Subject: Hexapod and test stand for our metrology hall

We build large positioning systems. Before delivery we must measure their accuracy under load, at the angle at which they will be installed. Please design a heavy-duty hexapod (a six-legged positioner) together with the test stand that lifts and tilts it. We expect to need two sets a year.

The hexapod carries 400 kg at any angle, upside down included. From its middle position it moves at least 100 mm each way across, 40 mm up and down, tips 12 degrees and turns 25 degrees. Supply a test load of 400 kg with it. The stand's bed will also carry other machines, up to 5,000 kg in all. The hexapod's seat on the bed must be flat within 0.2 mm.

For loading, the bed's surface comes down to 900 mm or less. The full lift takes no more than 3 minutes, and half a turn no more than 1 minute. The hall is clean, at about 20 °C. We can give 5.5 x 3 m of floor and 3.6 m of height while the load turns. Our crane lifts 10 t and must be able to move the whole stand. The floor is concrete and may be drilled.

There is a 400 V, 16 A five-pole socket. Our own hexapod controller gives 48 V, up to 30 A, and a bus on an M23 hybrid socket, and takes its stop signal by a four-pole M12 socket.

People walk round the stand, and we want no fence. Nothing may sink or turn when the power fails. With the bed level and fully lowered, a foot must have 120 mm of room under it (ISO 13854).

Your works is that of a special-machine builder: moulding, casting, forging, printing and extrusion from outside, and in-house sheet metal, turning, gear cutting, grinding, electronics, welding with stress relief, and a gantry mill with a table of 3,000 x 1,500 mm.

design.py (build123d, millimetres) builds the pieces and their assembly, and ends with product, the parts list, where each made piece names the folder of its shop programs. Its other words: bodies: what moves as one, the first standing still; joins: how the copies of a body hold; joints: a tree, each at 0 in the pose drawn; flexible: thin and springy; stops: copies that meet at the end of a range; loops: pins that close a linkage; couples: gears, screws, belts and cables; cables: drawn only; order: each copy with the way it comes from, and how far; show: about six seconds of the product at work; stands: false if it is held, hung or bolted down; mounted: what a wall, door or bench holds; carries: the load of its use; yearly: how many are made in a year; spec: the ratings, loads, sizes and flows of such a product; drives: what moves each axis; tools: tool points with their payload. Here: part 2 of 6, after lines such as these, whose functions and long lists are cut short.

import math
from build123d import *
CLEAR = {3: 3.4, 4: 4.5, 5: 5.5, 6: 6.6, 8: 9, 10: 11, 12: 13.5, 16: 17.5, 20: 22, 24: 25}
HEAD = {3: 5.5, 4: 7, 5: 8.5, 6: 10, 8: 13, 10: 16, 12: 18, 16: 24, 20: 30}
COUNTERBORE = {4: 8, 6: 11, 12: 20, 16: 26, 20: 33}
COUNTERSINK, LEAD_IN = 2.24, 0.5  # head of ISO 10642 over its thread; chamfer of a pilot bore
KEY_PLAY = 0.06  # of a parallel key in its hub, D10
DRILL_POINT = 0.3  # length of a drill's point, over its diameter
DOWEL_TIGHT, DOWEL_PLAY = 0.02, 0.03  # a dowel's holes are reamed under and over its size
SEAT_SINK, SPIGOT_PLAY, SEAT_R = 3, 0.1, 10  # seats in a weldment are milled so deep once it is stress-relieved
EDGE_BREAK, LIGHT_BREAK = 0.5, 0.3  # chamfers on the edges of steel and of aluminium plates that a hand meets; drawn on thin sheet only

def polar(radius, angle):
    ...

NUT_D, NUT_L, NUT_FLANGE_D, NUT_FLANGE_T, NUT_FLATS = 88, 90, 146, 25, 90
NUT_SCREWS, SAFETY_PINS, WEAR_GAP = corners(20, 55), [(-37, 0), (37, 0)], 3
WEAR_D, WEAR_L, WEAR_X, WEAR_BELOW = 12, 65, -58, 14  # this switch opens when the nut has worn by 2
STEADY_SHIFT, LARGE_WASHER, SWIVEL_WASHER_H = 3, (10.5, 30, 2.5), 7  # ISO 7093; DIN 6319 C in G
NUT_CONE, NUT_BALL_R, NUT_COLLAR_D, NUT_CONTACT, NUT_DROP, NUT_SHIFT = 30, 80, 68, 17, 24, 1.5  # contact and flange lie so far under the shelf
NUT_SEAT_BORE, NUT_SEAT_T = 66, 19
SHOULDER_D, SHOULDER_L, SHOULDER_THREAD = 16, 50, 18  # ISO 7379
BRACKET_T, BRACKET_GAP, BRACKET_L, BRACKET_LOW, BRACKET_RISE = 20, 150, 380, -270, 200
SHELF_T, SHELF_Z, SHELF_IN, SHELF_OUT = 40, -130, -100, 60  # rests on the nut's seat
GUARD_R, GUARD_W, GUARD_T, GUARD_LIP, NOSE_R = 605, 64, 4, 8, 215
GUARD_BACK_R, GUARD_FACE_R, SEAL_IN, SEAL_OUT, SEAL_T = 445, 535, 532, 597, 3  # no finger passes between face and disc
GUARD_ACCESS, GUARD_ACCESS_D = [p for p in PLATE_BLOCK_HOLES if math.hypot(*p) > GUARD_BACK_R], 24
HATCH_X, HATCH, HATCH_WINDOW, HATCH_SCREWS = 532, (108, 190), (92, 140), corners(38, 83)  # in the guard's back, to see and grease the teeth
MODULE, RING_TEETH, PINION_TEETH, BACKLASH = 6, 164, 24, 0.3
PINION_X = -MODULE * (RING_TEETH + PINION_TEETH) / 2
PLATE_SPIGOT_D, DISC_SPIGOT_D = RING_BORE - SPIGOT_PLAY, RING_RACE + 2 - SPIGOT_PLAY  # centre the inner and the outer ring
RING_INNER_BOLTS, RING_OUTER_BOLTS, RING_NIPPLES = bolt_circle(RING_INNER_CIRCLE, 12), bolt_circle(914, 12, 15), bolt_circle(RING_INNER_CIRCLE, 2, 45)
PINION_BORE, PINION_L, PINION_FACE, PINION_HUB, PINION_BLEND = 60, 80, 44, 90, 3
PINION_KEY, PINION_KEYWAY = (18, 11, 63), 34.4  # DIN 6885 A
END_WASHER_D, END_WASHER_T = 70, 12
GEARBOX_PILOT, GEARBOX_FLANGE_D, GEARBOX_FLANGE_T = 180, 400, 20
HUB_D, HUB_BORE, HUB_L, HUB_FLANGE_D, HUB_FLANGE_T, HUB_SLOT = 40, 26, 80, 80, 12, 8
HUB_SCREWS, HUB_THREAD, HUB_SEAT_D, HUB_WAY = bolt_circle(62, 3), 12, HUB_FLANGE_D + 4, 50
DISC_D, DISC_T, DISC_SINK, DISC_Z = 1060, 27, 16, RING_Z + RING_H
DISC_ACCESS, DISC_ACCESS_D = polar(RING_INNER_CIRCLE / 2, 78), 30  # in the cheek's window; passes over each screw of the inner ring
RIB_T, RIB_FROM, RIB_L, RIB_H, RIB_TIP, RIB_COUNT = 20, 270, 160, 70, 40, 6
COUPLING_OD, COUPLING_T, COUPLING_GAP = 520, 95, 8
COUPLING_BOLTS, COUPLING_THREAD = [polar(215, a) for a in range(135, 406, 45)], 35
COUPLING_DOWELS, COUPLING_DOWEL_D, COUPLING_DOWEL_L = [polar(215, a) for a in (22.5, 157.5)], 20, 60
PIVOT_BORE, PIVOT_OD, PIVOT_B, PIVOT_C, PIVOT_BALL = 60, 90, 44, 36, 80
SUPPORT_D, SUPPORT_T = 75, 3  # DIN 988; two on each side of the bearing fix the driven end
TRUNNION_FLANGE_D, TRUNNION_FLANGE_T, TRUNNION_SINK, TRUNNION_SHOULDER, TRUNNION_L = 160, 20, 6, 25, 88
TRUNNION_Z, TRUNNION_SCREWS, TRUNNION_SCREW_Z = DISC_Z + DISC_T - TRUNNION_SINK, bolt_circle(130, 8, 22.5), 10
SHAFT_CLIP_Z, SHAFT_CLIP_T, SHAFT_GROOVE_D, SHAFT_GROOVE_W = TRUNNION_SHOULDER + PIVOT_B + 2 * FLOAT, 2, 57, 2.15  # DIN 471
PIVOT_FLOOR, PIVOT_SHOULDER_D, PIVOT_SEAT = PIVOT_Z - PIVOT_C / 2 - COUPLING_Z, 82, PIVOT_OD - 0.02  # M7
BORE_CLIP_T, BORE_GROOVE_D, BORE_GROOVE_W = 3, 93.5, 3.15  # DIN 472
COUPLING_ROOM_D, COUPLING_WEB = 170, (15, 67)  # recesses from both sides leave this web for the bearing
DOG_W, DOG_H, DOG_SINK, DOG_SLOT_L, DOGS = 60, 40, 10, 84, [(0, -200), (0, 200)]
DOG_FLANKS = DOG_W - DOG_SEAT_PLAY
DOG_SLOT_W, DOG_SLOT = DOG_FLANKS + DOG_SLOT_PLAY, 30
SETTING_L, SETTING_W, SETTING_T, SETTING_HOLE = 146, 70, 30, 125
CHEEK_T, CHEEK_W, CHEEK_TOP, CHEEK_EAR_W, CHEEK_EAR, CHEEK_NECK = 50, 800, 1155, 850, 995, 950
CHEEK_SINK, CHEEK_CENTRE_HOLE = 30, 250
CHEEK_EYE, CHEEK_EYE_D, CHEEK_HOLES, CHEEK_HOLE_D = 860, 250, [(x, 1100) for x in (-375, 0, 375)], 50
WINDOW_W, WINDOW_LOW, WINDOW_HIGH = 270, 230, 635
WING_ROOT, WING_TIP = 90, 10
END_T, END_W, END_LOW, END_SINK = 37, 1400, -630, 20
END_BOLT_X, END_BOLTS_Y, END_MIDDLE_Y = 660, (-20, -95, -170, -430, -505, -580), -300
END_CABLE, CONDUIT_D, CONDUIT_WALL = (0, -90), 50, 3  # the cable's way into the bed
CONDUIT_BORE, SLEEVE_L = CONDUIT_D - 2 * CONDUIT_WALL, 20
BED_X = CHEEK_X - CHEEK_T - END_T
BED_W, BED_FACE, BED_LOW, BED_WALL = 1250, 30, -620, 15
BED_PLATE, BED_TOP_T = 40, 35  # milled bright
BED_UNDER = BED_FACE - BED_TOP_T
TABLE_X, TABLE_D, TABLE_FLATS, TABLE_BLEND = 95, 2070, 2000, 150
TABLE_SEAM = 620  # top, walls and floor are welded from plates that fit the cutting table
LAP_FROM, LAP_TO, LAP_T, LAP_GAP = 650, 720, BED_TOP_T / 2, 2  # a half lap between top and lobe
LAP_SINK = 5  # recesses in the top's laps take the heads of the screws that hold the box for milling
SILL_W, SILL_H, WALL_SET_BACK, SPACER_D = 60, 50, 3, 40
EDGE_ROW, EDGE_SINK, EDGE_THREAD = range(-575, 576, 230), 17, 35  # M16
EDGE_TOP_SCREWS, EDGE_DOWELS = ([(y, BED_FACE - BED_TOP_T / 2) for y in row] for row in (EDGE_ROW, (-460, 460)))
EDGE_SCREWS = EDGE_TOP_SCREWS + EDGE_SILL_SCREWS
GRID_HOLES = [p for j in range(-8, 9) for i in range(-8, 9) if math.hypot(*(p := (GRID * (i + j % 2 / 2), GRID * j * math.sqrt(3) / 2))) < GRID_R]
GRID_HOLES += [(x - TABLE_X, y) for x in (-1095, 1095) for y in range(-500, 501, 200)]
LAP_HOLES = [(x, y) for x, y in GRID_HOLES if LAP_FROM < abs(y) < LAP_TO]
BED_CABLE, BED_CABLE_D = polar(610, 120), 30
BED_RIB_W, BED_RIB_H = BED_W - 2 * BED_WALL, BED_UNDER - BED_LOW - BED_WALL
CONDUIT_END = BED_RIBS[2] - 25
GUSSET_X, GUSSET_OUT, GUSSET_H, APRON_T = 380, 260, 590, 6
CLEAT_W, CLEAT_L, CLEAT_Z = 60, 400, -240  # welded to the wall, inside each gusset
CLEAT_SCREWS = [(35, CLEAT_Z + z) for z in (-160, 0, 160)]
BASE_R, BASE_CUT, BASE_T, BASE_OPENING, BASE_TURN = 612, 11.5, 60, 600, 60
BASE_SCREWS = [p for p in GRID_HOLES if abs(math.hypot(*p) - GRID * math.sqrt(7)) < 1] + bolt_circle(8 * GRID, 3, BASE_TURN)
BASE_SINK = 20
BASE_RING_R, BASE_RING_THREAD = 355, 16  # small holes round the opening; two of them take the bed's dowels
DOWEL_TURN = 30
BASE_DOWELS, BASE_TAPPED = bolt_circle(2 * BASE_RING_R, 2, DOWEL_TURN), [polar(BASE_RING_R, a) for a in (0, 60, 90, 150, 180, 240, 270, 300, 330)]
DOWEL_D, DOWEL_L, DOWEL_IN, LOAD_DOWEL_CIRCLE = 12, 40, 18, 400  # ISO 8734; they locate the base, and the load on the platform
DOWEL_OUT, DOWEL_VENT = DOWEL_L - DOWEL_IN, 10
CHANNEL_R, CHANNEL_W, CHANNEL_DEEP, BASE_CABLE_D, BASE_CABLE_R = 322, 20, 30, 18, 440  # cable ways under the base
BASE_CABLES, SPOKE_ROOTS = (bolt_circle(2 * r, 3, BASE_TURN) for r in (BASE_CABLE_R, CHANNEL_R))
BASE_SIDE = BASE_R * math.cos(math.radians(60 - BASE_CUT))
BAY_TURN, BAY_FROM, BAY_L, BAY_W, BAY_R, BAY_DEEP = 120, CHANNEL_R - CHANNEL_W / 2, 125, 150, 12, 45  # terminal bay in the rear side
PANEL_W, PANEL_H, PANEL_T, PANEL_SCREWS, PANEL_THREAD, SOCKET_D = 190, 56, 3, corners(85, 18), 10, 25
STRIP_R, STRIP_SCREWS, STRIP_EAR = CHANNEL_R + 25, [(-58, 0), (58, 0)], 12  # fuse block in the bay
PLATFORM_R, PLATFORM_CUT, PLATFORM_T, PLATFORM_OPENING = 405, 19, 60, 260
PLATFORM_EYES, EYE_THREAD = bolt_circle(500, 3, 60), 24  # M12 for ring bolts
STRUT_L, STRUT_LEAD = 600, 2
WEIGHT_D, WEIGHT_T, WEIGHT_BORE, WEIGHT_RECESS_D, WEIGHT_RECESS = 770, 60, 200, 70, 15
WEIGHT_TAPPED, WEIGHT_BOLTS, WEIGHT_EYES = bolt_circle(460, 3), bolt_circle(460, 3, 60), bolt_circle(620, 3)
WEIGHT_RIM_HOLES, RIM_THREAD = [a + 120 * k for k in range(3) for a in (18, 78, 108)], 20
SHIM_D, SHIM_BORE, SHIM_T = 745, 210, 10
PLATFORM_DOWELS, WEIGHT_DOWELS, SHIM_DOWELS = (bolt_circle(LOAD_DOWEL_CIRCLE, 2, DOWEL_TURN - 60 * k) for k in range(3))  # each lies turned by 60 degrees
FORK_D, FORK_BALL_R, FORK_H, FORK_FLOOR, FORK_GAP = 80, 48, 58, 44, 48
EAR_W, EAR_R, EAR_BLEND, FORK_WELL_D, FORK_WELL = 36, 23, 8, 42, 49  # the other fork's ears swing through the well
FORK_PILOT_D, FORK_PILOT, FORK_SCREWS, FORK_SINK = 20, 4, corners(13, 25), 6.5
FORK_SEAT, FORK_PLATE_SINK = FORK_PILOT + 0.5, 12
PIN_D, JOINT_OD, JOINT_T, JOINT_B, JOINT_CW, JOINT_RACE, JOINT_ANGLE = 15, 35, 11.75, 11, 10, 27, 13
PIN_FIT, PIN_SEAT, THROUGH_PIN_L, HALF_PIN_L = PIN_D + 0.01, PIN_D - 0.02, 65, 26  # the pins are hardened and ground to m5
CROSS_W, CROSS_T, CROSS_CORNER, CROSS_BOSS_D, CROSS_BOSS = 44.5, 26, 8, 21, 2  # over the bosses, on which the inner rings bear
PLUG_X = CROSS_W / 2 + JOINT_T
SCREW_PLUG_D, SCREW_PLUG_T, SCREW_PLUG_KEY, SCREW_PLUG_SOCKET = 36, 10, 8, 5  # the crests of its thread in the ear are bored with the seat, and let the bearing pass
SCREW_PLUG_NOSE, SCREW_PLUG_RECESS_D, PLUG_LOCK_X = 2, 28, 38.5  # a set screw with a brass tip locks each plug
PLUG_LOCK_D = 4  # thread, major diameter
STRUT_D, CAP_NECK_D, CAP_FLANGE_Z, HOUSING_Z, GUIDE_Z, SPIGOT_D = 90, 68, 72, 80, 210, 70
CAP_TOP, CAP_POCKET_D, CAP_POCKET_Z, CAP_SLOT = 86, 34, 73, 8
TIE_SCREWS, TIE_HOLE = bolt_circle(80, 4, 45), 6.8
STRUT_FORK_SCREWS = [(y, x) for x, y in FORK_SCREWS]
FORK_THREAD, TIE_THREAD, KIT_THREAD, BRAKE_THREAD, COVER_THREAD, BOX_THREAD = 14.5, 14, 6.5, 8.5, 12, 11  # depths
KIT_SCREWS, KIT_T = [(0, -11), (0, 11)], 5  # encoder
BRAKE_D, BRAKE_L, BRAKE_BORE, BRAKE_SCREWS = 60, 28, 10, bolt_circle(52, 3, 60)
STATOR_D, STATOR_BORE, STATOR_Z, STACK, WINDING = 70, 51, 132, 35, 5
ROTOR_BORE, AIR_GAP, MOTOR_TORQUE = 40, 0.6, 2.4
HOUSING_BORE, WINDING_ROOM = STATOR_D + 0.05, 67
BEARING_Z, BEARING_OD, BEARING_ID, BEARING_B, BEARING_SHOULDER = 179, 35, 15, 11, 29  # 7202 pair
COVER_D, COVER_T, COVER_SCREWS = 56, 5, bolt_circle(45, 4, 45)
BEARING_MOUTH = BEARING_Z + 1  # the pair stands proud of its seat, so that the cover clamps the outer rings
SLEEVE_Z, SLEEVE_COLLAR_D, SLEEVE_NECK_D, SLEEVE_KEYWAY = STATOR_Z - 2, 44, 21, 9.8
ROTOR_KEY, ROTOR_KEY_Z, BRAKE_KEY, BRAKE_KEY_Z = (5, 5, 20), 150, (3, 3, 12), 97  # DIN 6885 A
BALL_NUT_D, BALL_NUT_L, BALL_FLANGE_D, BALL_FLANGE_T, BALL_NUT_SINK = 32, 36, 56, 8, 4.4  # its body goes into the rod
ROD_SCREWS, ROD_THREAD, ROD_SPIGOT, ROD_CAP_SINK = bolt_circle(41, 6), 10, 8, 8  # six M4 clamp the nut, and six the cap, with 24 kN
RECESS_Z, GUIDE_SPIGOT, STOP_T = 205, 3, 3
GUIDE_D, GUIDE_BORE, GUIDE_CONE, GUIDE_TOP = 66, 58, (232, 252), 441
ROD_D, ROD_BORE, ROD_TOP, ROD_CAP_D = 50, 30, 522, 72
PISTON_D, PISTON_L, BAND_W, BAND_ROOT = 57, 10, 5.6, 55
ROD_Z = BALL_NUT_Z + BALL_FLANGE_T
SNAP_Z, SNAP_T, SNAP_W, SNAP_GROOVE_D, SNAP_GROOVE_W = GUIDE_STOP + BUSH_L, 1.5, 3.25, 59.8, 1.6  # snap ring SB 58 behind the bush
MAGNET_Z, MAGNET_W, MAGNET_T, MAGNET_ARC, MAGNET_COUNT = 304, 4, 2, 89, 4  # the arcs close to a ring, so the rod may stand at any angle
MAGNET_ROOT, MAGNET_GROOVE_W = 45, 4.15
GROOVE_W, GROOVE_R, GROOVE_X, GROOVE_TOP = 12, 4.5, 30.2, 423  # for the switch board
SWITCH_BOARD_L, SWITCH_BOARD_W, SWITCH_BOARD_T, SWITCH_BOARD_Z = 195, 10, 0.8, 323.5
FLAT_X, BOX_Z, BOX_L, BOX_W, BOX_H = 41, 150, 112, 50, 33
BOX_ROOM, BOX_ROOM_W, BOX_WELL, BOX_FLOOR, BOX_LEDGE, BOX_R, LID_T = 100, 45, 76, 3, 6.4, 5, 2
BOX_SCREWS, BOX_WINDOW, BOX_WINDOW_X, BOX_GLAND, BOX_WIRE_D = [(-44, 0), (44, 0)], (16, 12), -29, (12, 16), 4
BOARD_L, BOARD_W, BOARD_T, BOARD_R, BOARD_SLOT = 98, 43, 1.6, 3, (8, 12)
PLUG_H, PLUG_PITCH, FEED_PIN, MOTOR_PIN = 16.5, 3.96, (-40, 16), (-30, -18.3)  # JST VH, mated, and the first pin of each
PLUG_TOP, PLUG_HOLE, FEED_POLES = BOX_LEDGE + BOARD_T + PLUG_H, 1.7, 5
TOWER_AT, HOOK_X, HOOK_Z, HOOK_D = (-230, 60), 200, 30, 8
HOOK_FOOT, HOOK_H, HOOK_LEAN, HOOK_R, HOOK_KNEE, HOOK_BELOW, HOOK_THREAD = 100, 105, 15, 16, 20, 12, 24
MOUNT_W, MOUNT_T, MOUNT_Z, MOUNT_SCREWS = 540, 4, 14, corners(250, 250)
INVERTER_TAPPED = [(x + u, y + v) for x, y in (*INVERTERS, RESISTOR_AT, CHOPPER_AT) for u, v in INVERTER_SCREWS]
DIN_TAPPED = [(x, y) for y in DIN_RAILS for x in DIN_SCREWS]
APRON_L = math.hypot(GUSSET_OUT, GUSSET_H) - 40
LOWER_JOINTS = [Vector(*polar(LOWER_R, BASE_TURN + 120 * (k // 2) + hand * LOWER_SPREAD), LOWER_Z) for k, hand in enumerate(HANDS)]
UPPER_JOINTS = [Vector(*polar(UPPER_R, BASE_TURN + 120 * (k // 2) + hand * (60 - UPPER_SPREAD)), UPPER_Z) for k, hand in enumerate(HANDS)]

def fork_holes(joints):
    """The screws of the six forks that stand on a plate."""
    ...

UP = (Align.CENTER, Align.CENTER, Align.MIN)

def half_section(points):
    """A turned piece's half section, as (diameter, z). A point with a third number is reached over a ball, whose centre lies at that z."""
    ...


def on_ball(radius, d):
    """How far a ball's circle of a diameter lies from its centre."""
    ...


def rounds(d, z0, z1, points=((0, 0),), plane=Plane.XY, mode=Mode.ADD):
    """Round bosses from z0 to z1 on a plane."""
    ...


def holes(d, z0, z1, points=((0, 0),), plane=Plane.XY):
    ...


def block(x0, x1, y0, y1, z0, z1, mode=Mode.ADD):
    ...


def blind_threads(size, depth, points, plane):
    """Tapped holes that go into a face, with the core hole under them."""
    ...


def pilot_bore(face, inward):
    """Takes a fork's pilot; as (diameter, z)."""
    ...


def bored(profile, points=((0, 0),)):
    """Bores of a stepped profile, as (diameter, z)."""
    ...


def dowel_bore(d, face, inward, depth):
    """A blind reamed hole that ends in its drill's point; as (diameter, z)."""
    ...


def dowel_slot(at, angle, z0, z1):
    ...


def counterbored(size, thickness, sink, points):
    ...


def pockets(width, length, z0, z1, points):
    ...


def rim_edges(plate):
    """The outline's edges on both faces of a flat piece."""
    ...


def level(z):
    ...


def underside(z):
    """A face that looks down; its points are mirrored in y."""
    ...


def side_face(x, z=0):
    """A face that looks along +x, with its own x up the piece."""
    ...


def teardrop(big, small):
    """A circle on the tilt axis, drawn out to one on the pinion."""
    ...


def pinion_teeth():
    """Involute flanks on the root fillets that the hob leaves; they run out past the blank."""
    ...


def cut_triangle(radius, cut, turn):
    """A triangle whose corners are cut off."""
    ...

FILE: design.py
def make_nut_shelf():
    with BuildPart() as shelf:
        with BuildSketch():
            with Locations(((SHELF_IN + SHELF_OUT) / 2, 0)):
                Rectangle(SHELF_OUT - SHELF_IN, BRACKET_GAP)
            with Locations((SHELF_OUT, 0)):
                SlotCenterToCenter(2 * SHELF_OUT, NUT_SEAT_BORE + 2, mode=Mode.SUBTRACT)
        extrude(amount=SHELF_T)
        holes(12, 0, SHELF_T, NUT_SCREWS)
        holes(WEAR_D, 0, SHELF_T, [(WEAR_X, 0)])
    return shelf.part


NUT_CIRCLE, NUT_SLOPE = 2 * NUT_BALL_R * math.sin(math.radians(NUT_CONE)), math.tan(math.radians(NUT_CONE))
NUT_SEAT_INSIDE = [(NUT_CIRCLE + 2 * (NUT_SEAT_T - NUT_CONTACT) / NUT_SLOPE, -NUT_SEAT_T), (NUT_SEAT_BORE, (NUT_CIRCLE - NUT_SEAT_BORE) / 2 * NUT_SLOPE - NUT_CONTACT), (NUT_SEAT_BORE, 0)]


def make_nut_seat():
    with BuildPart() as seat:
        revolve(half_section([(NUT_FLATS, 0), (NUT_FLATS, -NUT_SEAT_T), *NUT_SEAT_INSIDE]), Axis.Z)
    return seat.part


def guard_sheet(driven, opening, rim):
    """rim: how far it stands out over the band."""
    with BuildPart() as sheet:
        with BuildSketch():
            if driven:
                add(teardrop(GUARD_R + rim, NOSE_R + rim))
            else:
                Circle(GUARD_R + rim)
            Circle(opening, mode=Mode.SUBTRACT)
        extrude(amount=GUARD_T)
        chamfer(rim_edges(sheet), EDGE_BREAK)
        if opening == GUARD_BACK_R:
            holes(GUARD_ACCESS_D, 0, GUARD_T, GUARD_ACCESS)
    return sheet.part


HATCH_TAPPED = [(HATCH_X + x, y) for x, y in HATCH_SCREWS]


def make_drive_guard_back():
    with BuildPart() as back:
        add(guard_sheet(True, GUARD_BACK_R, -GUARD_T))
        holes(GEARBOX_PILOT, 0, GUARD_T, [(PINION_X, 0)])
        pockets(*HATCH_WINDOW, 0, GUARD_T, [(HATCH_X, 0)])
        holes(5, 0, GUARD_T, HATCH_TAPPED)
    return back.part


def make_drive_guard_face():
    return guard_sheet(True, GUARD_FACE_R, GUARD_LIP)


def make_idle_guard_back():
    return guard_sheet(False, GUARD_BACK_R, -GUARD_T)


def make_idle_guard_face():
    return guard_sheet(False, GUARD_FACE_R, GUARD_LIP)


def make_guard_hatch():
    with BuildPart() as hatch:
        with BuildSketch():
            RectangleRounded(*HATCH, SEAT_R)
        extrude(amount=GUARD_T)
        holes(CLEAR[5], 0, GUARD_T, HATCH_SCREWS)
    return hatch.part


def make_guard_band():
    with BuildPart() as band:  # in halves that fit the cutting table
        with BuildSketch():
            Circle(GUARD_R)
            Circle(GUARD_R - GUARD_T, mode=Mode.SUBTRACT)
            split(bisect_by=Plane.YZ, keep=Keep.TOP)
        extrude(amount=GUARD_W)
    return band.part


def make_nose_band():
    with BuildPart() as band:
        with BuildSketch():
            add(teardrop(GUARD_R, NOSE_R))
            add(teardrop(GUARD_R - GUARD_T, NOSE_R - GUARD_T), mode=Mode.SUBTRACT)
            split(bisect_by=Plane.YZ, keep=Keep.BOTTOM)
        extrude(amount=GUARD_W)
    return band.part


def make_guard_seal():
    with BuildPart() as seal:
        rounds(2 * SEAL_OUT, 0, SEAL_T)
        holes(2 * SEAL_IN, 0, SEAL_T)
    return seal.part


PINION_TIP = MODULE * (PINION_TEETH + 2)
PINION_OUTSIDE = [(PINION_HUB - 2, 0), (PINION_HUB, 1), (PINION_HUB, PINION_L - PINION_FACE - PINION_BLEND), (PINION_HUB + 2 * PINION_BLEND, PINION_L - PINION_FACE),
                  (PINION_TIP, PINION_L - PINION_FACE), (PINION_TIP, PINION_L - 2), (PINION_TIP - 4, PINION_L)]
PINION_INSIDE = [(END_WASHER_D + 2, PINION_L), (END_WASHER_D + 2, PINION_L - END_WASHER_T), (PINION_BORE, PINION_L - END_WASHER_T), (PINION_BORE, 0)]


def make_pinion():
    with BuildPart() as pinion:
        revolve(half_section(PINION_OUTSIDE + PINION_INSIDE), Axis.Z)
        extrude(pinion_teeth(), PINION_L, mode=Mode.INTERSECT)
        Box(PINION_KEYWAY, PINION_KEY[0] + KEY_PLAY, PINION_L, align=(Align.MIN, Align.CENTER, Align.MIN), mode=Mode.SUBTRACT)
    return pinion.part


def countersunk(size, thickness, points):
    """Holes for ISO 10642 screws."""
    with Locations(*[(x, y, thickness) for x, y in points]):
        CounterSinkHole(CLEAR[size] / 2, COUNTERSINK * size / 2, thickness, 90)


def make_end_washer():
    with BuildPart() as washer:
        rounds(END_WASHER_D, 0, END_WASHER_T)
        countersunk(12, END_WASHER_T, [(0, 0)])
    return washer.part


HUB_OUTSIDE = [(HUB_D - 1, -HUB_L), (HUB_D, 0.5 - HUB_L), (HUB_D, -HUB_FLANGE_T), (HUB_FLANGE_D, -HUB_FLANGE_T), (HUB_FLANGE_D, 0), (HUB_D - 0.05, 0), (HUB_D - 0.05, 5), (HUB_D - 2.05, 6)]


def make_slip_ring_hub():
    with BuildPart() as hub:
        revolve(half_section(HUB_OUTSIDE + [(HUB_BORE, 6), (HUB_BORE, -HUB_L)]), Axis.Z)
        holes(CLEAR[6], -HUB_FLANGE_T, 0, HUB_SCREWS)
        block(-HUB_D, HUB_D, -HUB_SLOT / 2, HUB_SLOT / 2, -HUB_L, HUB_SLOT - HUB_L, Mode.SUBTRACT)  # drives the slip ring
    return hub.part


# ================================================================ cradle
def make_tilt_disc():
    with BuildPart() as disc:
        rounds(DISC_D, 0, DISC_T)
        rounds(DISC_SPIGOT_D, -SEAT_SINK, 0)
        counterbored(16, DISC_T, DISC_SINK, RING_OUTER_BOLTS)
        holes(HUB_SEAT_D, -SEAT_SINK, 0)
        holes(HUB_D, 0, DISC_T)
        blind_threads(6, HUB_THREAD, HUB_SCREWS, underside(0))
        holes(TRUNNION_FLANGE_D, DISC_T - TRUNNION_SINK, DISC_T)
        holes(CLEAR[12], 0, DISC_T, TRUNNION_SCREWS)
        holes(COUNTERBORE[12], -SEAT_SINK, TRUNNION_SCREW_Z, TRUNNION_SCREWS)
        pockets(DOG_W, DOG_SLOT_L, DISC_T - DOG_SINK, DISC_T, DOGS)
        holes(CLEAR[20], -SEAT_SINK, DISC_T, DOGS)
        holes(DISC_ACCESS_D, -SEAT_SINK, DISC_T, [DISC_ACCESS])
    return disc.part


TRUNNION_JOURNAL, TRUNNION_PILOT = PIVOT_BORE - 0.03, TRUNNION_FLANGE_D - SPIGOT_PLAY
TRUNNION_PIN = [(TRUNNION_JOURNAL - 2, TRUNNION_L), (TRUNNION_JOURNAL, TRUNNION_L - 1), (TRUNNION_JOURNAL, TRUNNION_SHOULDER), (SUPPORT_D, TRUNNION_SHOULDER),
                (SUPPORT_D + 4, TRUNNION_FLANGE_T), (TRUNNION_PILOT, TRUNNION_FLANGE_T)]
TRUNNION_FLANGE = [(TRUNNION_PILOT - 1, 0), (TRUNNION_PILOT, 0.5), (TRUNNION_PILOT, TRUNNION_FLANGE_T)]


def make_trunnion():
    with BuildPart() as trunnion:
        revolve(half_section([(HUB_BORE, TRUNNION_L), *TRUNNION_PIN, *TRUNNION_FLANGE[1::-1], (HUB_BORE, 0)]), Axis.Z)
        with BuildSketch(level(SHAFT_CLIP_Z)):
            Circle(PIVOT_BORE)
            Circle(SHAFT_GROOVE_D / 2, mode=Mode.SUBTRACT)
        extrude(amount=SHAFT_GROOVE_W, mode=Mode.SUBTRACT)
        holes(12, 0, TRUNNION_FLANGE_T, TRUNNION_SCREWS)
    return trunnion.part


def make_drive_dog():
    with BuildPart() as dog:
        Box(DOG_FLANKS, DOG_W, DOG_H, align=UP)
        holes(20, 0, DOG_H)
    return dog.part


def make_disc_rib():
    with BuildPart() as rib:
        with BuildSketch():
            Polygon((0, 0), (RIB_L, 0), (RIB_L, RIB_TIP), (RIB_L / 2, RIB_H), (0, RIB_H), align=None)
        extrude(amount=RIB_T)
    return rib.part


def make_setting_lug():
    with BuildPart() as lug:
        with BuildSketch() as outline:
            Rectangle(SETTING_W, SETTING_L, align=(Align.CENTER, Align.MIN))
            fillet(outline.vertices().group_by(Axis.Y)[-1], 20)
        extrude(amount=SETTING_T)
        holes(20, 0, SETTING_T, [(0, SETTING_HOLE)])
    return lug.part


def make_coupling_ring():
    low, high = COUPLING_WEB
    with BuildPart() as ring:
        rounds(COUPLING_OD, 0, COUPLING_T)
        bored([(COUPLING_ROOM_D, 0), (COUPLING_ROOM_D, low), (PIVOT_SHOULDER_D, low), (PIVOT_SHOULDER_D, PIVOT_FLOOR), (PIVOT_SEAT, PIVOT_FLOOR),
               (PIVOT_SEAT, high - LEAD_IN), (PIVOT_SEAT + 2 * LEAD_IN, high), (COUPLING_ROOM_D, high), (COUPLING_ROOM_D, COUPLING_T)])
        holes(BORE_GROOVE_D, PIVOT_FLOOR + PIVOT_C, PIVOT_FLOOR + PIVOT_C + BORE_GROOVE_W)
        pockets(DOG_SLOT_W, DOG_SLOT_L, 0, DOG_SLOT, DOGS)
        blind_threads(20, COUPLING_THREAD, COUPLING_BOLTS, level(COUPLING_T))
        bored(dowel_bore(COUPLING_DOWEL_D - DOWEL_TIGHT, COUPLING_T, -1, COUPLING_THREAD), COUPLING_DOWELS)
        holes(CLEAR[8], 0, COUPLING_T, COUPLING_DOWELS)  # to drive the dowels out
    return ring.part


def make_cheek():
    half = [(CHEEK_W / 2, END_LOW), (CHEEK_W / 2, CHEEK_NECK), (CHEEK_EAR_W / 2, CHEEK_EAR), (CHEEK_EAR_W / 2, CHEEK_TOP)]
    with BuildPart() as cheek:
        with BuildSketch() as outline:
            Polygon(*half, *[(-x, y) for x, y in reversed(half)], align=None)
            fillet([v for v in outline.vertices() if v.Y > 0], 25)
            with Locations((0, CHEEK_EYE)):
                Circle(CHEEK_EYE_D / 2, mode=Mode.SUBTRACT)
            with Locations((0, (WINDOW_LOW + WINDOW_HIGH) / 2)):
                RectangleRounded(WINDOW_W, WINDOW_HIGH - WINDOW_LOW, 25, mode=Mode.SUBTRACT)
            Circle(CHEEK_CENTRE_HOLE / 2, mode=Mode.SUBTRACT)
        extrude(amount=CHEEK_T)
        holes(CHEEK_HOLE_D, 0, CHEEK_T, CHEEK_HOLES)
        counterbored(20, CHEEK_T, CHEEK_SINK, COUPLING_BOLTS)
        holes(COUPLING_DOWEL_D + DOWEL_PLAY, 0, CHEEK_T, COUPLING_DOWELS)
    return cheek.part


def make_cheek_wing():
    with BuildPart() as wing:  # welded to the cheek, which is wider than the cutting table
        with BuildSketch() as outline:
            Polygon((CHEEK_W / 2, END_LOW), (END_W / 2, END_LOW), (END_W / 2, WING_TIP), (CHEEK_W / 2, WING_ROOT), align=None)
            fillet(outline.vertices().group_by(Axis.X)[-1], 20)
        extrude(amount=CHEEK_T)
        holes(20, 0, CHEEK_T, [(END_BOLT_X, y) for y in END_BOLTS_Y])
        holes(24, 0, CHEEK_T, [(END_BOLT_X, END_MIDDLE_Y)])
    return wing.part


END_BOLTS = [(x, y) for x in (-END_BOLT_X, END_BOLT_X) for y in END_BOLTS_Y]
END_MIDDLE_BOLTS = [(x, END_MIDDLE_Y) for x in (-END_BOLT_X, END_BOLT_X)]


def make_end_plate():
    with BuildPart() as plate:
        with BuildSketch():
            with Locations((0, (END_LOW + BED_FACE) / 2)):
                RectangleRounded(END_W, BED_FACE - END_LOW, 20)
        extrude(amount=END_T)
        counterbored(20, END_T, END_SINK, END_BOLTS)
        holes(CLEAR[24], 0, END_T, END_MIDDLE_BOLTS)
        holes(CONDUIT_BORE, 0, END_T, [END_CABLE])
        holes(CLEAR[16], 0, END_T, EDGE_SCREWS)
        holes(COUNTERBORE[16], 0, EDGE_SINK, EDGE_SCREWS)
        bored(dowel_bore(DOWEL_D + DOWEL_PLAY, END_T, -1, DOWEL_IN + 2), EDGE_DOWELS[:1])
        dowel_slot(EDGE_DOWELS[1], 0, END_T - DOWEL_IN - 2, END_T)
    return plate.part


BED_MIDDLE, BED_LEFT, BED_RIGHT = (-TABLE_SEAM, TABLE_SEAM), (-BED_X - TABLE_X, -TABLE_SEAM), (TABLE_SEAM, BED_X - TABLE_X)


def bed_holes(span, points=GRID_HOLES, reach=LAP_FROM):
    return [(x, y) for x, y in points if span[0] < x < span[1] and abs(y) < reach]


def table_outline(span, y0, y1):
    """A field of the bed's top, about the middle of the round table."""
    with BuildSketch() as outline:
        with Locations((-TABLE_X, 0)):
            Rectangle(2 * (BED_X + SEAT_SINK), BED_W)
        Circle(TABLE_D / 2)
        fillet([v for v in outline.vertices() if abs(v.X) < TABLE_D / 2], TABLE_BLEND)
        with Locations((sum(span) / 2, (y0 + y1) / 2)):
            Rectangle(span[1] - span[0], y1 - y0, mode=Mode.INTERSECT)
    return outline.sketch


def bed_edge(span):
    """The edge that carries an end plate, with (y, z) of the cradle as its points."""
    x = max(span, key=abs)
    return Plane((x, 0, -BED_UNDER), x_dir=(0, x, 0), z_dir=(x, 0, 0))


def bed_top(span):
    """The part of the bed's top between two seams."""
    with BuildPart() as top:
        extrude(table_outline(span, -LAP_TO, LAP_TO), BED_TOP_T)
        for s in (-1, 1):
            block(*span, s * LAP_FROM, s * LAP_TO, LAP_T, BED_TOP_T, Mode.SUBTRACT)
        holes(12, 0, BED_TOP_T, bed_holes(span))
        holes(CLEAR[12], 0, LAP_T, held := bed_holes(span, LAP_HOLES, LAP_TO))
        bored([(COUNTERBORE[12], LAP_T), (COUNTERBORE[12], LAP_T - LAP_SINK), (0, LAP_T - LAP_SINK - DRILL_POINT * COUNTERBORE[12])], held)
        if span == BED_MIDDLE:
            holes(BED_CABLE_D, 0, BED_TOP_T, [BED_CABLE])
            holes(DOWEL_D - DOWEL_TIGHT, 0, BED_TOP_T, BASE_DOWELS)
        else:
            blind_threads(16, EDGE_THREAD, EDGE_TOP_SCREWS, bed_edge(span))
            bored(dowel_bore(DOWEL_D - DOWEL_TIGHT, 0, -1, DOWEL_OUT + 3), [bed_edge(span).location * Pos(p) for p in EDGE_DOWELS])
    return top.part


def make_bed_top_middle():
    return bed_top(BED_MIDDLE)


def make_bed_top_left():
    return bed_top(BED_LEFT)


def make_bed_top_right():
    return bed_top(BED_RIGHT)


LOBE_SPAN, LOBE_HOLES = (-TABLE_D / 2, TABLE_D / 2), [(x, y) for x, y in GRID_HOLES if y > LAP_FROM]


def make_table_lobe():
    with BuildPart() as lobe:
        extrude(table_outline(LOBE_SPAN, LAP_FROM, TABLE_FLATS / 2), BED_TOP_T)
        block(*LOBE_SPAN, LAP_FROM, LAP_TO + LAP_GAP, 0, LAP_T, Mode.SUBTRACT)
        holes(12, 0, BED_TOP_T, LOBE_HOLES)
    return lobe.part


SILL_FACE, SILL_TAPPED = Plane((0, 0, SILL_H / 2), x_dir=(0, 1, 0), z_dir=(1, 0, 0)), [(y, 0) for y in EDGE_ROW]
WALL_L = BED_X - WALL_SET_BACK
FLOOR_L = WALL_L - SILL_W


def make_bed_sill():
    with BuildPart() as sill:
        block(-SILL_W, 0, -BED_RIB_W / 2, BED_RIB_W / 2, 0, SILL_H)
        blind_threads(16, EDGE_THREAD, SILL_TAPPED, SILL_FACE)
    return sill.part


def make_bed_wall():
    with BuildPart() as wall:
        Box(WALL_L, BED_UNDER - BED_LOW, BED_WALL, align=UP)
    return wall.part


def make_bed_floor():
    with BuildPart() as floor:
        with BuildSketch():
            Rectangle(FLOOR_L, BED_RIB_W)
            with Locations((-BED_X / 8, -BED_W / 5), (-BED_X / 8, BED_W / 5)):
                SlotOverall(300, 160, rotation=90, mode=Mode.SUBTRACT)  # hand holes for the cable
        extrude(amount=BED_WALL)
    return floor.part


def make_bed_rib():
    with BuildPart() as rib:
        with BuildSketch() as outline:
            Rectangle(BED_RIB_W, BED_RIB_H)
            chamfer(outline.vertices(), 20)
            with Locations((-BED_W / 4, 0), (BED_W / 4, 0)):
                RectangleRounded(400, 340, 80, mode=Mode.SUBTRACT)
        extrude(amount=BED_WALL)
        holes(CONDUIT_D + 1, 0, BED_WALL, [(END_CABLE[0], END_CABLE[1] - 0.5 - BED_UNDER + BED_RIB_H / 2)])  # the conduit lies against its rim
    return rib.part


def make_bed_conduit():
    with BuildPart() as tube:
        rounds(CONDUIT_D, CONDUIT_END, WALL_L)
        holes(CONDUIT_BORE, CONDUIT_END, WALL_L)
    return tube.part


def make_table_gusset():
    with BuildPart() as gusset:
        with BuildSketch():
            Polygon((0, 0), (0, -GUSSET_H), (10, -GUSSET_H), (10 + GUSSET_OUT, 0), align=None)
        extrude(amount=BED_WALL)
        holes(CLEAR[12], 0, BED_WALL, CLEAT_SCREWS)
    return gusset.part


def make_gusset_cleat():
    with BuildPart() as cleat:
        block(0, CLEAT_W, CLEAT_Z - CLEAT_L / 2, CLEAT_Z + CLEAT_L / 2, 0, BED_WALL)
        holes(12, 0, BED_WALL, CLEAT_SCREWS)
    return cleat.part


def make_table_apron():
    with BuildPart() as apron:
        Box(2 * GUSSET_X + 3 * BED_WALL, APRON_L, APRON_T, align=UP)
        chamfer(rim_edges(apron), EDGE_BREAK)
    return apron.part


# ================================================================ cabinet
def make_mounting_plate():
    with BuildPart() as plate:
        with BuildSketch():
            RectangleRounded(MOUNT_W, MOUNT_W, 5)
        extrude(amount=MOUNT_T)
        holes(CLEAR[8], 0, MOUNT_T, MOUNT_SCREWS)
        holes(4, 0, MOUNT_T, INVERTER_TAPPED + DIN_TAPPED)
    return plate.part


HOOK_TOP = HOOK_FOOT / 2 + (HOOK_H - HOOK_KNEE) * math.tan(math.radians(HOOK_LEAN))

HOOK_HALF = [(HOOK_FOOT / 2, -HOOK_BELOW), (HOOK_FOOT / 2, HOOK_KNEE), (HOOK_TOP, HOOK_H)]
HOOK_HOLES = [(HOOK_X + s * HOOK_FOOT / 2, HOOK_Z) for s in (-1, 1)]


def make_cable_hook():
    with BuildPart() as hook:
        with BuildLine() as path:
            FilletPolyline(*[(-x, y) for x, y in HOOK_HALF], *reversed(HOOK_HALF), radius=HOOK_R)
        with BuildSketch(Plane((-HOOK_FOOT / 2, -HOOK_BELOW, 0), z_dir=(0, 1, 0))):
            Circle(HOOK_D / 2)
        sweep(path=path.wire())
    return hook.part


# ================================================================ hexapod
BASE_OUTLINE = cut_triangle(BASE_R, BASE_CUT, BASE_TURN)
PLATFORM_OUTLINE = cut_triangle(PLATFORM_R, PLATFORM_CUT, BASE_TURN + 60)
PANEL_PLANE = Plane((*polar(BASE_SIDE, BAY_TURN), BASE_T / 2), x_dir=(*polar(1, BAY_TURN + 90), 0), z_dir=(*polar(1, BAY_TURN), 0))
STRIP_PLANE = Plane((*polar(STRIP_R, BAY_TURN), BAY_DEEP), x_dir=PANEL_PLANE.x_dir, z_dir=(0, 0, -1))


def fork_seats(joints, face, thickness):
    """Pilot bores for six forks in one face of a plate, and their screws from the other."""
    inward = 1 if face == 0 else -1
    bored(pilot_bore(face, inward), [(at.X, at.Y) for at in joints])
    holes(CLEAR[6], 0, thickness, fork_holes(joints))
    holes(COUNTERBORE[6], thickness - face, thickness - face - inward * FORK_PLATE_SINK, fork_holes(joints))


def bay_outline():
    with BuildSketch() as sketch:
        with Locations(Rot(0, 0, BAY_TURN) * Pos(BAY_FROM, 0)):
            RectangleRounded(BAY_L, BAY_W, BAY_R, align=(Align.MIN, Align.CENTER))
    return sketch.sketch


def make_hexapod_base():
    with BuildPart() as base:
        with BuildSketch():
            Polygon(*BASE_OUTLINE, align=None)
            Circle(BASE_OPENING / 2, mode=Mode.SUBTRACT)
        extrude(amount=BASE_T)
        counterbored(12, BASE_T, BASE_SINK, BASE_SCREWS)
        holes(DOWEL_D + DOWEL_PLAY, 0, BASE_T, BASE_DOWELS[:1])
        dowel_slot(BASE_DOWELS[1], DOWEL_TURN, 0, DOWEL_OUT + 2)
        holes(DOWEL_VENT, 0, BASE_T, BASE_DOWELS[1:])
        blind_threads(10, BASE_RING_THREAD, BASE_TAPPED, level(BASE_T))
        fork_seats(LOWER_JOINTS, BASE_T, BASE_T)
        with BuildSketch():
            Circle(CHANNEL_R + CHANNEL_W / 2)
            Circle(CHANNEL_R - CHANNEL_W / 2, mode=Mode.SUBTRACT)
            with PolarLocations((CHANNEL_R + BASE_CABLE_R) / 2, 3, BASE_TURN):
                SlotCenterToCenter(BASE_CABLE_R - CHANNEL_R, CHANNEL_W)
        extrude(amount=CHANNEL_DEEP, mode=Mode.SUBTRACT)
        holes(BASE_CABLE_D, 0, BASE_T, BASE_CABLES)
        extrude(bay_outline(), BAY_DEEP, mode=Mode.SUBTRACT)
        blind_threads(4, PANEL_THREAD, PANEL_SCREWS, PANEL_PLANE)
        blind_threads(4, PANEL_THREAD, STRIP_SCREWS, STRIP_PLANE)
    return base.part


SOCKET_AT = (0, -7)


def make_connector_panel():
    with BuildPart() as panel:
        with BuildSketch():
            RectangleRounded(PANEL_W, PANEL_H, 4)
        extrude(amount=PANEL_T)
        holes(CLEAR[4], 0, PANEL_T, PANEL_SCREWS)
        holes(SOCKET_D + 0.4, 0, PANEL_T, [SOCKET_AT])
    return panel.part


def make_platform():
    with BuildPart() as platform:
        with BuildSketch():
            Polygon(*PLATFORM_OUTLINE, align=None)
            Circle(PLATFORM_OPENING / 2, mode=Mode.SUBTRACT)
        extrude(amount=PLATFORM_T)
        fork_seats(UPPER_JOINTS, 0, PLATFORM_T)
        holes(20, 0, PLATFORM_T, WEIGHT_TAPPED)
        holes(DOWEL_D - DOWEL_TIGHT, 0, PLATFORM_T, PLATFORM_DOWELS)
        blind_threads(12, EYE_THREAD, PLATFORM_EYES, level(PLATFORM_T))
    return platform.part


def rim_face(angle):
    return Plane((*polar(WEIGHT_D / 2, angle), WEIGHT_T / 2), z_dir=(*polar(1, angle), 0))


def make_test_weight():
    with BuildPart() as weight:
        rounds(WEIGHT_D, 0, WEIGHT_T)
        holes(WEIGHT_BORE, 0, WEIGHT_T)
        holes(WEIGHT_RECESS_D, WEIGHT_T - WEIGHT_RECESS, WEIGHT_T, WEIGHT_TAPPED + WEIGHT_BOLTS)
        holes(20, 0, WEIGHT_T, WEIGHT_TAPPED)
        holes(CLEAR[20], 0, WEIGHT_T, WEIGHT_BOLTS)
        blind_threads(12, EYE_THREAD, WEIGHT_EYES, level(WEIGHT_T))
        bored(dowel_bore(DOWEL_D + DOWEL_PLAY, 0, 1, DOWEL_IN), WEIGHT_DOWELS[:1])
        dowel_slot(WEIGHT_DOWELS[1], DOWEL_TURN - 60, 0, DOWEL_OUT - SHIM_T + 2)
        for angle in WEIGHT_RIM_HOLES:
            blind_threads(10, RIM_THREAD, [(0, 0)], rim_face(angle))
    return weight.part


def make_weight_shim():
    with BuildPart() as shim:
        rounds(SHIM_D, 0, SHIM_T)
        holes(SHIM_BORE, 0, SHIM_T)
        holes(CLEAR[20], 0, SHIM_T, WEIGHT_TAPPED)
        holes(CLEAR[DOWEL_D], 0, SHIM_T, SHIM_DOWELS)
    return shim.part


FORK_OUTSIDE = [(FORK_PILOT_D - 1.04, -FORK_H - FORK_PILOT), (FORK_PILOT_D - 0.04, 0.5 - FORK_H - FORK_PILOT), (FORK_PILOT_D - 0.04, -FORK_H), (FORK_D, -FORK_H),
                (FORK_D, -on_ball(FORK_BALL_R, FORK_D)), (2 * on_ball(FORK_BALL_R, 2 * EAR_R + 2), EAR_R + 1, 0)]


def ear_outline():
    """An ear on the fork's foot, seen along its bore."""
    with BuildSketch() as ear:
        Circle(EAR_R)
        Rectangle(EAR_W, FORK_FLOOR, align=(Align.CENTER, Align.MAX))
        with Locations((0, -FORK_FLOOR)):
            Rectangle(FORK_D + 2 * EAR_BLEND, FORK_H, align=(Align.CENTER, Align.MAX))
        fillet([v for v in ear.vertices() if abs(abs(v.X) - EAR_W / 2) < 0.1], EAR_BLEND)
    return ear.sketch


def fork(tapped):
    """The ears stand on the x axis."""
    with BuildPart() as yoke:
        revolve(half_section([(0, -FORK_H - FORK_PILOT), *FORK_OUTSIDE, (0, EAR_R + 1)]), Axis.Z)
        extrude(Plane.YZ * ear_outline(), FORK_D, both=True, mode=Mode.INTERSECT)
        block(-FORK_GAP / 2, FORK_GAP / 2, -FORK_D, FORK_D, -FORK_FLOOR, FORK_D, Mode.SUBTRACT)
        holes(FORK_WELL_D, -FORK_WELL, -FORK_FLOOR)
        holes(JOINT_OD, -FORK_D, FORK_D, plane=Plane.YZ)
        for s in (-1, 1):
            holes(SCREW_PLUG_D, s * PLUG_X, s * FORK_D, plane=Plane.YZ)
            holes(PLUG_LOCK_D, 0, EAR_R + 1, [(s * PLUG_LOCK_X, 0)])
        holes(6 if tapped else CLEAR[6], -FORK_H, -FORK_FLOOR, FORK_SCREWS)
        if not tapped:
            holes(COUNTERBORE[6], -FORK_FLOOR - FORK_SINK, -FORK_FLOOR, FORK_SCREWS)
    return yoke.part


def make_plate_fork():
    return fork(True)


def make_strut_fork():
    return fork(False)


def make_joint_cross():
    with BuildPart() as cross:
        with BuildSketch() as outline:
            Rectangle(CROSS_W - 2 * CROSS_BOSS, CROSS_W - 2 * CROSS_BOSS)
            chamfer(outline.vertices(), CROSS_CORNER)
        extrude(amount=CROSS_T / 2, both=True)
        for plane in (Plane.YZ, Plane.XZ):
            rounds(CROSS_BOSS_D, -CROSS_W / 2, CROSS_W / 2, plane=plane)
        for plane in (Plane.YZ, Plane.XZ):
            holes(PIN_SEAT, -CROSS_W, CROSS_W, plane=plane)
    return cross.part


def pin_outside(length):
    return [(PIN_FIT - 2 * LEAD_IN, 0), (PIN_FIT, LEAD_IN), (PIN_FIT, length - LEAD_IN), (PIN_FIT - 2 * LEAD_IN, length)]


def joint_pin(length):
    with BuildPart() as pin:
        revolve(half_section([(0, 0), *pin_outside(length), (0, length)]), Axis.Z)
    return pin.part


def make_through_pin():
    return joint_pin(THROUGH_PIN_L)


def make_half_pin():
    return joint_pin(HALF_PIN_L)


SCREW_PLUG_OUTSIDE = [(JOINT_OD - 1, 0), (JOINT_OD - 1, SCREW_PLUG_NOSE - 1), (SCREW_PLUG_D, SCREW_PLUG_NOSE), (SCREW_PLUG_D, SCREW_PLUG_T - 1), (SCREW_PLUG_D - 2, SCREW_PLUG_T)]


def make_screw_plug():
    with BuildPart() as plug:
        revolve(half_section([(0, 0), *SCREW_PLUG_OUTSIDE, (0, SCREW_PLUG_T)]), Axis.Z)
        holes(SCREW_PLUG_RECESS_D, 0, 1)  # it bears on the outer ring alone
        hexagon(SCREW_PLUG_KEY + 0.1, SCREW_PLUG_T - SCREW_PLUG_SOCKET, SCREW_PLUG_T, Mode.SUBTRACT)
        holes(SCREW_PLUG_KEY, SCREW_PLUG_T - SCREW_PLUG_SOCKET - 1.5, SCREW_PLUG_T)  # room for the broach's chips
    return plug.part


CAP_OUTSIDE = [(CAP_NECK_D, FORK_H), (CAP_NECK_D, CAP_FLANGE_Z), (STRUT_D - 2, CAP_FLANGE_Z), (STRUT_D, CAP_FLANGE_Z + 1), (STRUT_D, HOUSING_Z), (SPIGOT_D - 0.05, HOUSING_Z), (SPIGOT_D - 0.05, CAP_TOP - 0.5), (SPIGOT_D - 1.05, CAP_TOP)]


def make_strut_cap():
    with BuildPart() as cap:
        revolve(half_section([(0, FORK_H), *CAP_OUTSIDE, (0, CAP_TOP)]), Axis.Z)
        bored(pilot_bore(FORK_H, 1))
        holes(CAP_POCKET_D, CAP_POCKET_Z, CAP_TOP)
        block(0, SPIGOT_D, -CAP_SLOT / 2, CAP_SLOT / 2, HOUSING_Z, CAP_TOP, Mode.SUBTRACT)  # way for the encoder's lead
        holes(TIE_HOLE, CAP_FLANGE_Z, HOUSING_Z, TIE_SCREWS)
        blind_threads(6, FORK_THREAD, STRUT_FORK_SCREWS, underside(FORK_H))
        blind_threads(3, BRAKE_THREAD, BRAKE_SCREWS, level(CAP_TOP))
        blind_threads(3, KIT_THREAD, KIT_SCREWS, level(CAP_POCKET_Z))
    return cap.part


BEARING_TOP = BEARING_Z + 2 * BEARING_B
HOUSING_OUTSIDE = [(STRUT_D, HOUSING_Z), (STRUT_D, GUIDE_Z), (SPIGOT_D - 0.1, GUIDE_Z), (SPIGOT_D - 0.1, GUIDE_Z + GUIDE_SPIGOT - 1), (SPIGOT_D - 1.1, GUIDE_Z + GUIDE_SPIGOT - 0.5)]
HOUSING_RECESS = [(GUIDE_BORE, GUIDE_Z + GUIDE_SPIGOT - 0.5), (GUIDE_BORE, RECESS_Z), (BEARING_SHOULDER, RECESS_Z)]
HOUSING_INSIDE = [(HOUSING_BORE + 1, HOUSING_Z), (HOUSING_BORE, HOUSING_Z + 0.5), (HOUSING_BORE, STATOR_Z + STACK), (WINDING_ROOM, STATOR_Z + STACK), (WINDING_ROOM, BEARING_MOUTH),
                  (BEARING_OD + 1, BEARING_MOUTH), (BEARING_OD, BEARING_MOUTH + 0.5), (BEARING_OD, BEARING_TOP), (BEARING_SHOULDER, BEARING_TOP)]


def box_window():
    with BuildSketch() as sketch:
        with Locations((BOX_WINDOW_X, 0)):
            RectangleRounded(*BOX_WINDOW, BOX_R)
    return sketch.sketch


def make_motor_housing():
    flat = side_face(FLAT_X, BOX_Z)
    with BuildPart() as housing:
        revolve(half_section(HOUSING_OUTSIDE + HOUSING_RECESS + HOUSING_INSIDE[::-1]), Axis.Z)
        holes(TIE_HOLE, HOUSING_Z, GUIDE_Z, TIE_SCREWS)
        blind_threads(4, COVER_THREAD, COVER_SCREWS, underside(BEARING_MOUTH))
        block(FLAT_X, STRUT_D, -STRUT_D, STRUT_D, BOX_Z - BOX_L / 2, GUIDE_Z, Mode.SUBTRACT)  # seat of the box
        extrude(flat * box_window(), -10, mode=Mode.SUBTRACT)
        blind_threads(3, BOX_THREAD, BOX_SCREWS, flat)
    return housing.part


def make_bearing_cover():
    with BuildPart() as cover:
        rounds(COVER_D, 0, COVER_T)
        holes(BEARING_SHOULDER, 0, COVER_T)
        countersunk(4, COVER_T, COVER_SCREWS)
    return cover.part


SLEEVE_COLLAR_Z = SLEEVE_Z + STACK + 4
SLEEVE_OUTSIDE = [(ROTOR_BORE - 1.03, SLEEVE_Z), (ROTOR_BORE - 0.03, SLEEVE_Z + 0.5), (ROTOR_BORE - 0.03, SLEEVE_COLLAR_Z), (SLEEVE_COLLAR_D, SLEEVE_COLLAR_Z), (SLEEVE_COLLAR_D, SLEEVE_COLLAR_Z + 4),
                  (SLEEVE_NECK_D + 3, SLEEVE_COLLAR_Z + 4), (SLEEVE_NECK_D + 3, BEARING_Z - 1), (SLEEVE_NECK_D + 1, BEARING_Z)]


def make_rotor_sleeve():
    with BuildPart() as sleeve:
        revolve(half_section(SLEEVE_OUTSIDE + [(BEARING_ID, BEARING_Z), (BEARING_ID, SLEEVE_Z)]), Axis.Z)
        Box(SLEEVE_KEYWAY, ROTOR_KEY[0] + KEY_PLAY, BEARING_Z, align=(Align.MIN, Align.CENTER, Align.MIN), mode=Mode.SUBTRACT)
    return sleeve.part


GUIDE_OUTSIDE = [(STRUT_D, GUIDE_Z), (STRUT_D, GUIDE_CONE[0]), (GUIDE_D, GUIDE_CONE[1]), (GUIDE_D, GUIDE_TOP - 1), (GUIDE_D - 2, GUIDE_TOP)]
GUIDE_MOUTH = [(GUIDE_BORE + 2 * LEAD_IN, GUIDE_TOP), (GUIDE_BORE, GUIDE_TOP - LEAD_IN)]
GUIDE_INSIDE = [(SPIGOT_D, GUIDE_Z), (SPIGOT_D, GUIDE_Z + GUIDE_SPIGOT), (GUIDE_BORE + 2, GUIDE_Z + GUIDE_SPIGOT), (GUIDE_BORE, GUIDE_Z + GUIDE_SPIGOT + 2)]
GROOVE_FROM = GUIDE_Z + 8


def make_guide_tube():
    with BuildPart() as guide:
        revolve(half_section(GUIDE_OUTSIDE + GUIDE_MOUTH + GUIDE_INSIDE[::-1]), Axis.Z)
        holes(SNAP_GROOVE_D, SNAP_Z + SNAP_T - SNAP_GROOVE_W, SNAP_Z + SNAP_T)
        blind_threads(6, TIE_THREAD, TIE_SCREWS, underside(GUIDE_Z))
        with BuildSketch(side_face(GROOVE_X, (GROOVE_FROM + GROOVE_TOP) / 2)):
            RectangleRounded(GROOVE_TOP - GROOVE_FROM, GROOVE_W, GROOVE_R)
        extrude(amount=STRUT_D, mode=Mode.SUBTRACT)
    return guide.part


BAND_Z = ROD_Z + (PISTON_L - BAND_W) / 2
ROD_OUTSIDE = [(PISTON_D, ROD_Z), (PISTON_D, BAND_Z), (BAND_ROOT, BAND_Z), (BAND_ROOT, BAND_Z + BAND_W), (PISTON_D, BAND_Z + BAND_W), (PISTON_D, ROD_Z + PISTON_L),
               (ROD_D - 0.04, ROD_Z + PISTON_L), (ROD_D - 0.04, ROD_TOP - 2), (ROD_D - 1.54, ROD_TOP)]
MAGNET_GROOVE = (MAGNET_Z - MAGNET_GROOVE_W / 2, MAGNET_Z + MAGNET_GROOVE_W / 2)
ROD_NUT_SEAT, ROD_CAP_SEAT = ([(BALL_NUT_D + 2 * LEAD_IN, mouth), (BALL_NUT_D, mouth + inward * LEAD_IN), (BALL_NUT_D, mouth + inward * (depth + 1))]
                              for mouth, inward, depth in ((ROD_Z, 1, BALL_NUT_L), (ROD_TOP, -1, ROD_SPIGOT)))


def make_rod():
    with BuildPart() as rod:
        revolve(half_section(ROD_OUTSIDE + [(ROD_BORE, ROD_TOP), (ROD_BORE, ROD_Z)]), Axis.Z)
        for seat, face in ((ROD_NUT_SEAT, underside(ROD_Z)), (ROD_CAP_SEAT, level(ROD_TOP))):
            bored(seat)
            blind_threads(4, ROD_THREAD, ROD_SCREWS, face)
        revolve(half_section([(MAGNET_ROOT, MAGNET_GROOVE[0]), (PISTON_D, MAGNET_GROOVE[0]), (PISTON_D, MAGNET_GROOVE[1]), (MAGNET_ROOT, MAGNET_GROOVE[1])]), Axis.Z, mode=Mode.SUBTRACT)
    return rod.part


ROD_CAP_TOP = STRUT_L - FORK_H
ROD_CAP_OUTSIDE = [(BALL_NUT_D - 1.05, ROD_TOP - ROD_SPIGOT), (BALL_NUT_D - 0.05, ROD_TOP - ROD_SPIGOT + LEAD_IN), (BALL_NUT_D - 0.05, ROD_TOP),
                   (ROD_CAP_D - 2, ROD_TOP), (ROD_CAP_D, ROD_TOP + 1), (ROD_CAP_D, ROD_CAP_TOP)]


def make_rod_cap():
    with BuildPart() as cap:
        revolve(half_section([(0, ROD_TOP - ROD_SPIGOT), *ROD_CAP_OUTSIDE, (0, ROD_CAP_TOP)]), Axis.Z)
        bored(pilot_bore(ROD_CAP_TOP, -1))
        counterbored(4, ROD_CAP_TOP, ROD_CAP_SINK, ROD_SCREWS)
        holes(6, ROD_TOP, ROD_CAP_TOP, STRUT_FORK_SCREWS)
    return cap.part


def make_strut_box():
    with BuildPart() as box:
        with BuildSketch():
            RectangleRounded(BOX_L, BOX_W, BOX_R)
        extrude(amount=BOX_H)
        for length, floor in ((BOX_ROOM, BOX_LEDGE), (BOX_WELL, BOX_FLOOR)):
            with BuildSketch(level(floor)):
                RectangleRounded(length, BOX_ROOM_W, BOX_R)
            extrude(amount=BOX_H, mode=Mode.SUBTRACT)
        extrude(box_window(), BOX_FLOOR, mode=Mode.SUBTRACT)
        holes(CLEAR[3], 0, BOX_LEDGE, BOX_SCREWS)
        holes(12, -BOX_L / 2, -BOX_ROOM / 2, [BOX_GLAND], Plane.YZ)
        holes(BOX_WIRE_D, BOX_ROOM / 2, BOX_L / 2, [BOX_GLAND], Plane.YZ)
    return box.part


def make_box_lid():
    with BuildPart() as lid:
        with BuildSketch():
            RectangleRounded(BOX_L, BOX_W, BOX_R)
        extrude(amount=LID_T)
        holes(CLEAR[3], 0, LID_T, BOX_SCREWS)
    return lid.part


BOARD_HOLE = 3.2


def make_drive_board():
    with BuildPart() as board:
        with BuildSketch():
            RectangleRounded(BOARD_L, BOARD_W, BOARD_R)
            with Locations((BOX_WINDOW_X, 0)):
                RectangleRounded(*BOARD_SLOT, 2, mode=Mode.SUBTRACT)  # the motor's leads come up here
        extrude(amount=BOARD_T)
        holes(BOARD_HOLE, 0, BOARD_T, BOX_SCREWS)
        holes(PLUG_HOLE, 0, BOARD_T, [(FEED_PIN[0] + k * PLUG_PITCH, FEED_PIN[1]) for k in range(FEED_POLES)] + [(MOTOR_PIN[0], MOTOR_PIN[1] + k * PLUG_PITCH) for k in range(3)])
    return board.part


def make_switch_board():
    with BuildPart() as board:
        with BuildSketch():
            RectangleRounded(SWITCH_BOARD_L, SWITCH_BOARD_W, 2)
        extrude(amount=SWITCH_BOARD_T)
    return board.part


# ================================================================ bought: fasteners
KEY_SIZE = {3: 2.5, 4: 3, 5: 4, 6: 5, 8: 6, 10: 8, 12: 10, 16: 14, 20: 17}
HEXAGON = {16: (24, 10), 20: (30, 12.5), 24: (36, 15)}


def hexagon(across, z0, z1, mode=Mode.ADD):
    with BuildSketch(level(z0), mode=Mode.PRIVATE) as sketch:
        RegularPolygon(across / 2, 6, major_radius=False)
    extrude(sketch.sketch, z1 - z0, mode=mode)


def make_cap_screw(d, length):
    with BuildPart() as screw:
        rounds(d, -length, 0)
        rounds(HEAD[d], 0, d)
        hexagon(KEY_SIZE[d], 0.45 * d, d, Mode.SUBTRACT)
    return screw.part


def make_hex_bolt(d, length):
    with BuildPart() as bolt:
        rounds(d, -length, 0)
        hexagon(HEXAGON[d][0], 0, HEXAGON[d][1])
    return bolt.part


def make_countersunk_screw(d, length):
    with BuildPart() as screw:
        revolve(half_section([(0, 0), (2.24 * d, 0), (d, -0.62 * d), (d, -length), (0, -length)]), Axis.Z)
        hexagon(0.65 * d, -0.4 * d, 0, Mode.SUBTRACT)
    return screw.part


def make_shoulder_screw():
    with BuildPart() as screw:  # ISO 7379
        rounds(12, -SHOULDER_L - SHOULDER_THREAD, 0)
        rounds(SHOULDER_D, -SHOULDER_L, 0)
        rounds(24, 0, 11)
        hexagon(8, 5, 11, Mode.SUBTRACT)
    return screw.part


def make_swivel_washer():
    with BuildPart() as washer:
        rounds(30, 0, 5)
        rounds(21, 5, SWIVEL_WASHER_H)
        holes(10.5, 0, SWIVEL_WASHER_H)
    return washer.part


def make_tapping_screw():
    with BuildPart() as screw:
        rounds(4.2, -9.5, 0)
        rounds(8, 0, 3.1)
    return screw.part


def make_nut(d, across, height):
    with BuildPart() as nut:
        hexagon(across, 0, height)
        holes(d, 0, height)
    return nut.part


def make_ring(bore, outside, height):
    """A washer, spacer, band or buffer ring."""
    with BuildPart() as ring:
        rounds(outside, 0, height)
        holes(bore, 0, height)
    return ring.part


def make_bush(bore, outside, height):
    with BuildPart() as bush:
        rounds(outside, 0, height)
        chamfer(bush.edges().filter_by(GeomType.CIRCLE), LEAD_IN)
        holes(bore, 0, height)
    return bush.part


def make_pin(d, length):
    with BuildPart() as pin:
        rounds(d, 0, length)
        chamfer(pin.edges().filter_by(GeomType.CIRCLE), d / 30)
    return pin.part


def make_key(width, height, length):
    with BuildPart() as key:
        with BuildSketch():
            SlotOverall(length, width)
        extrude(amount=height)
    return key.part
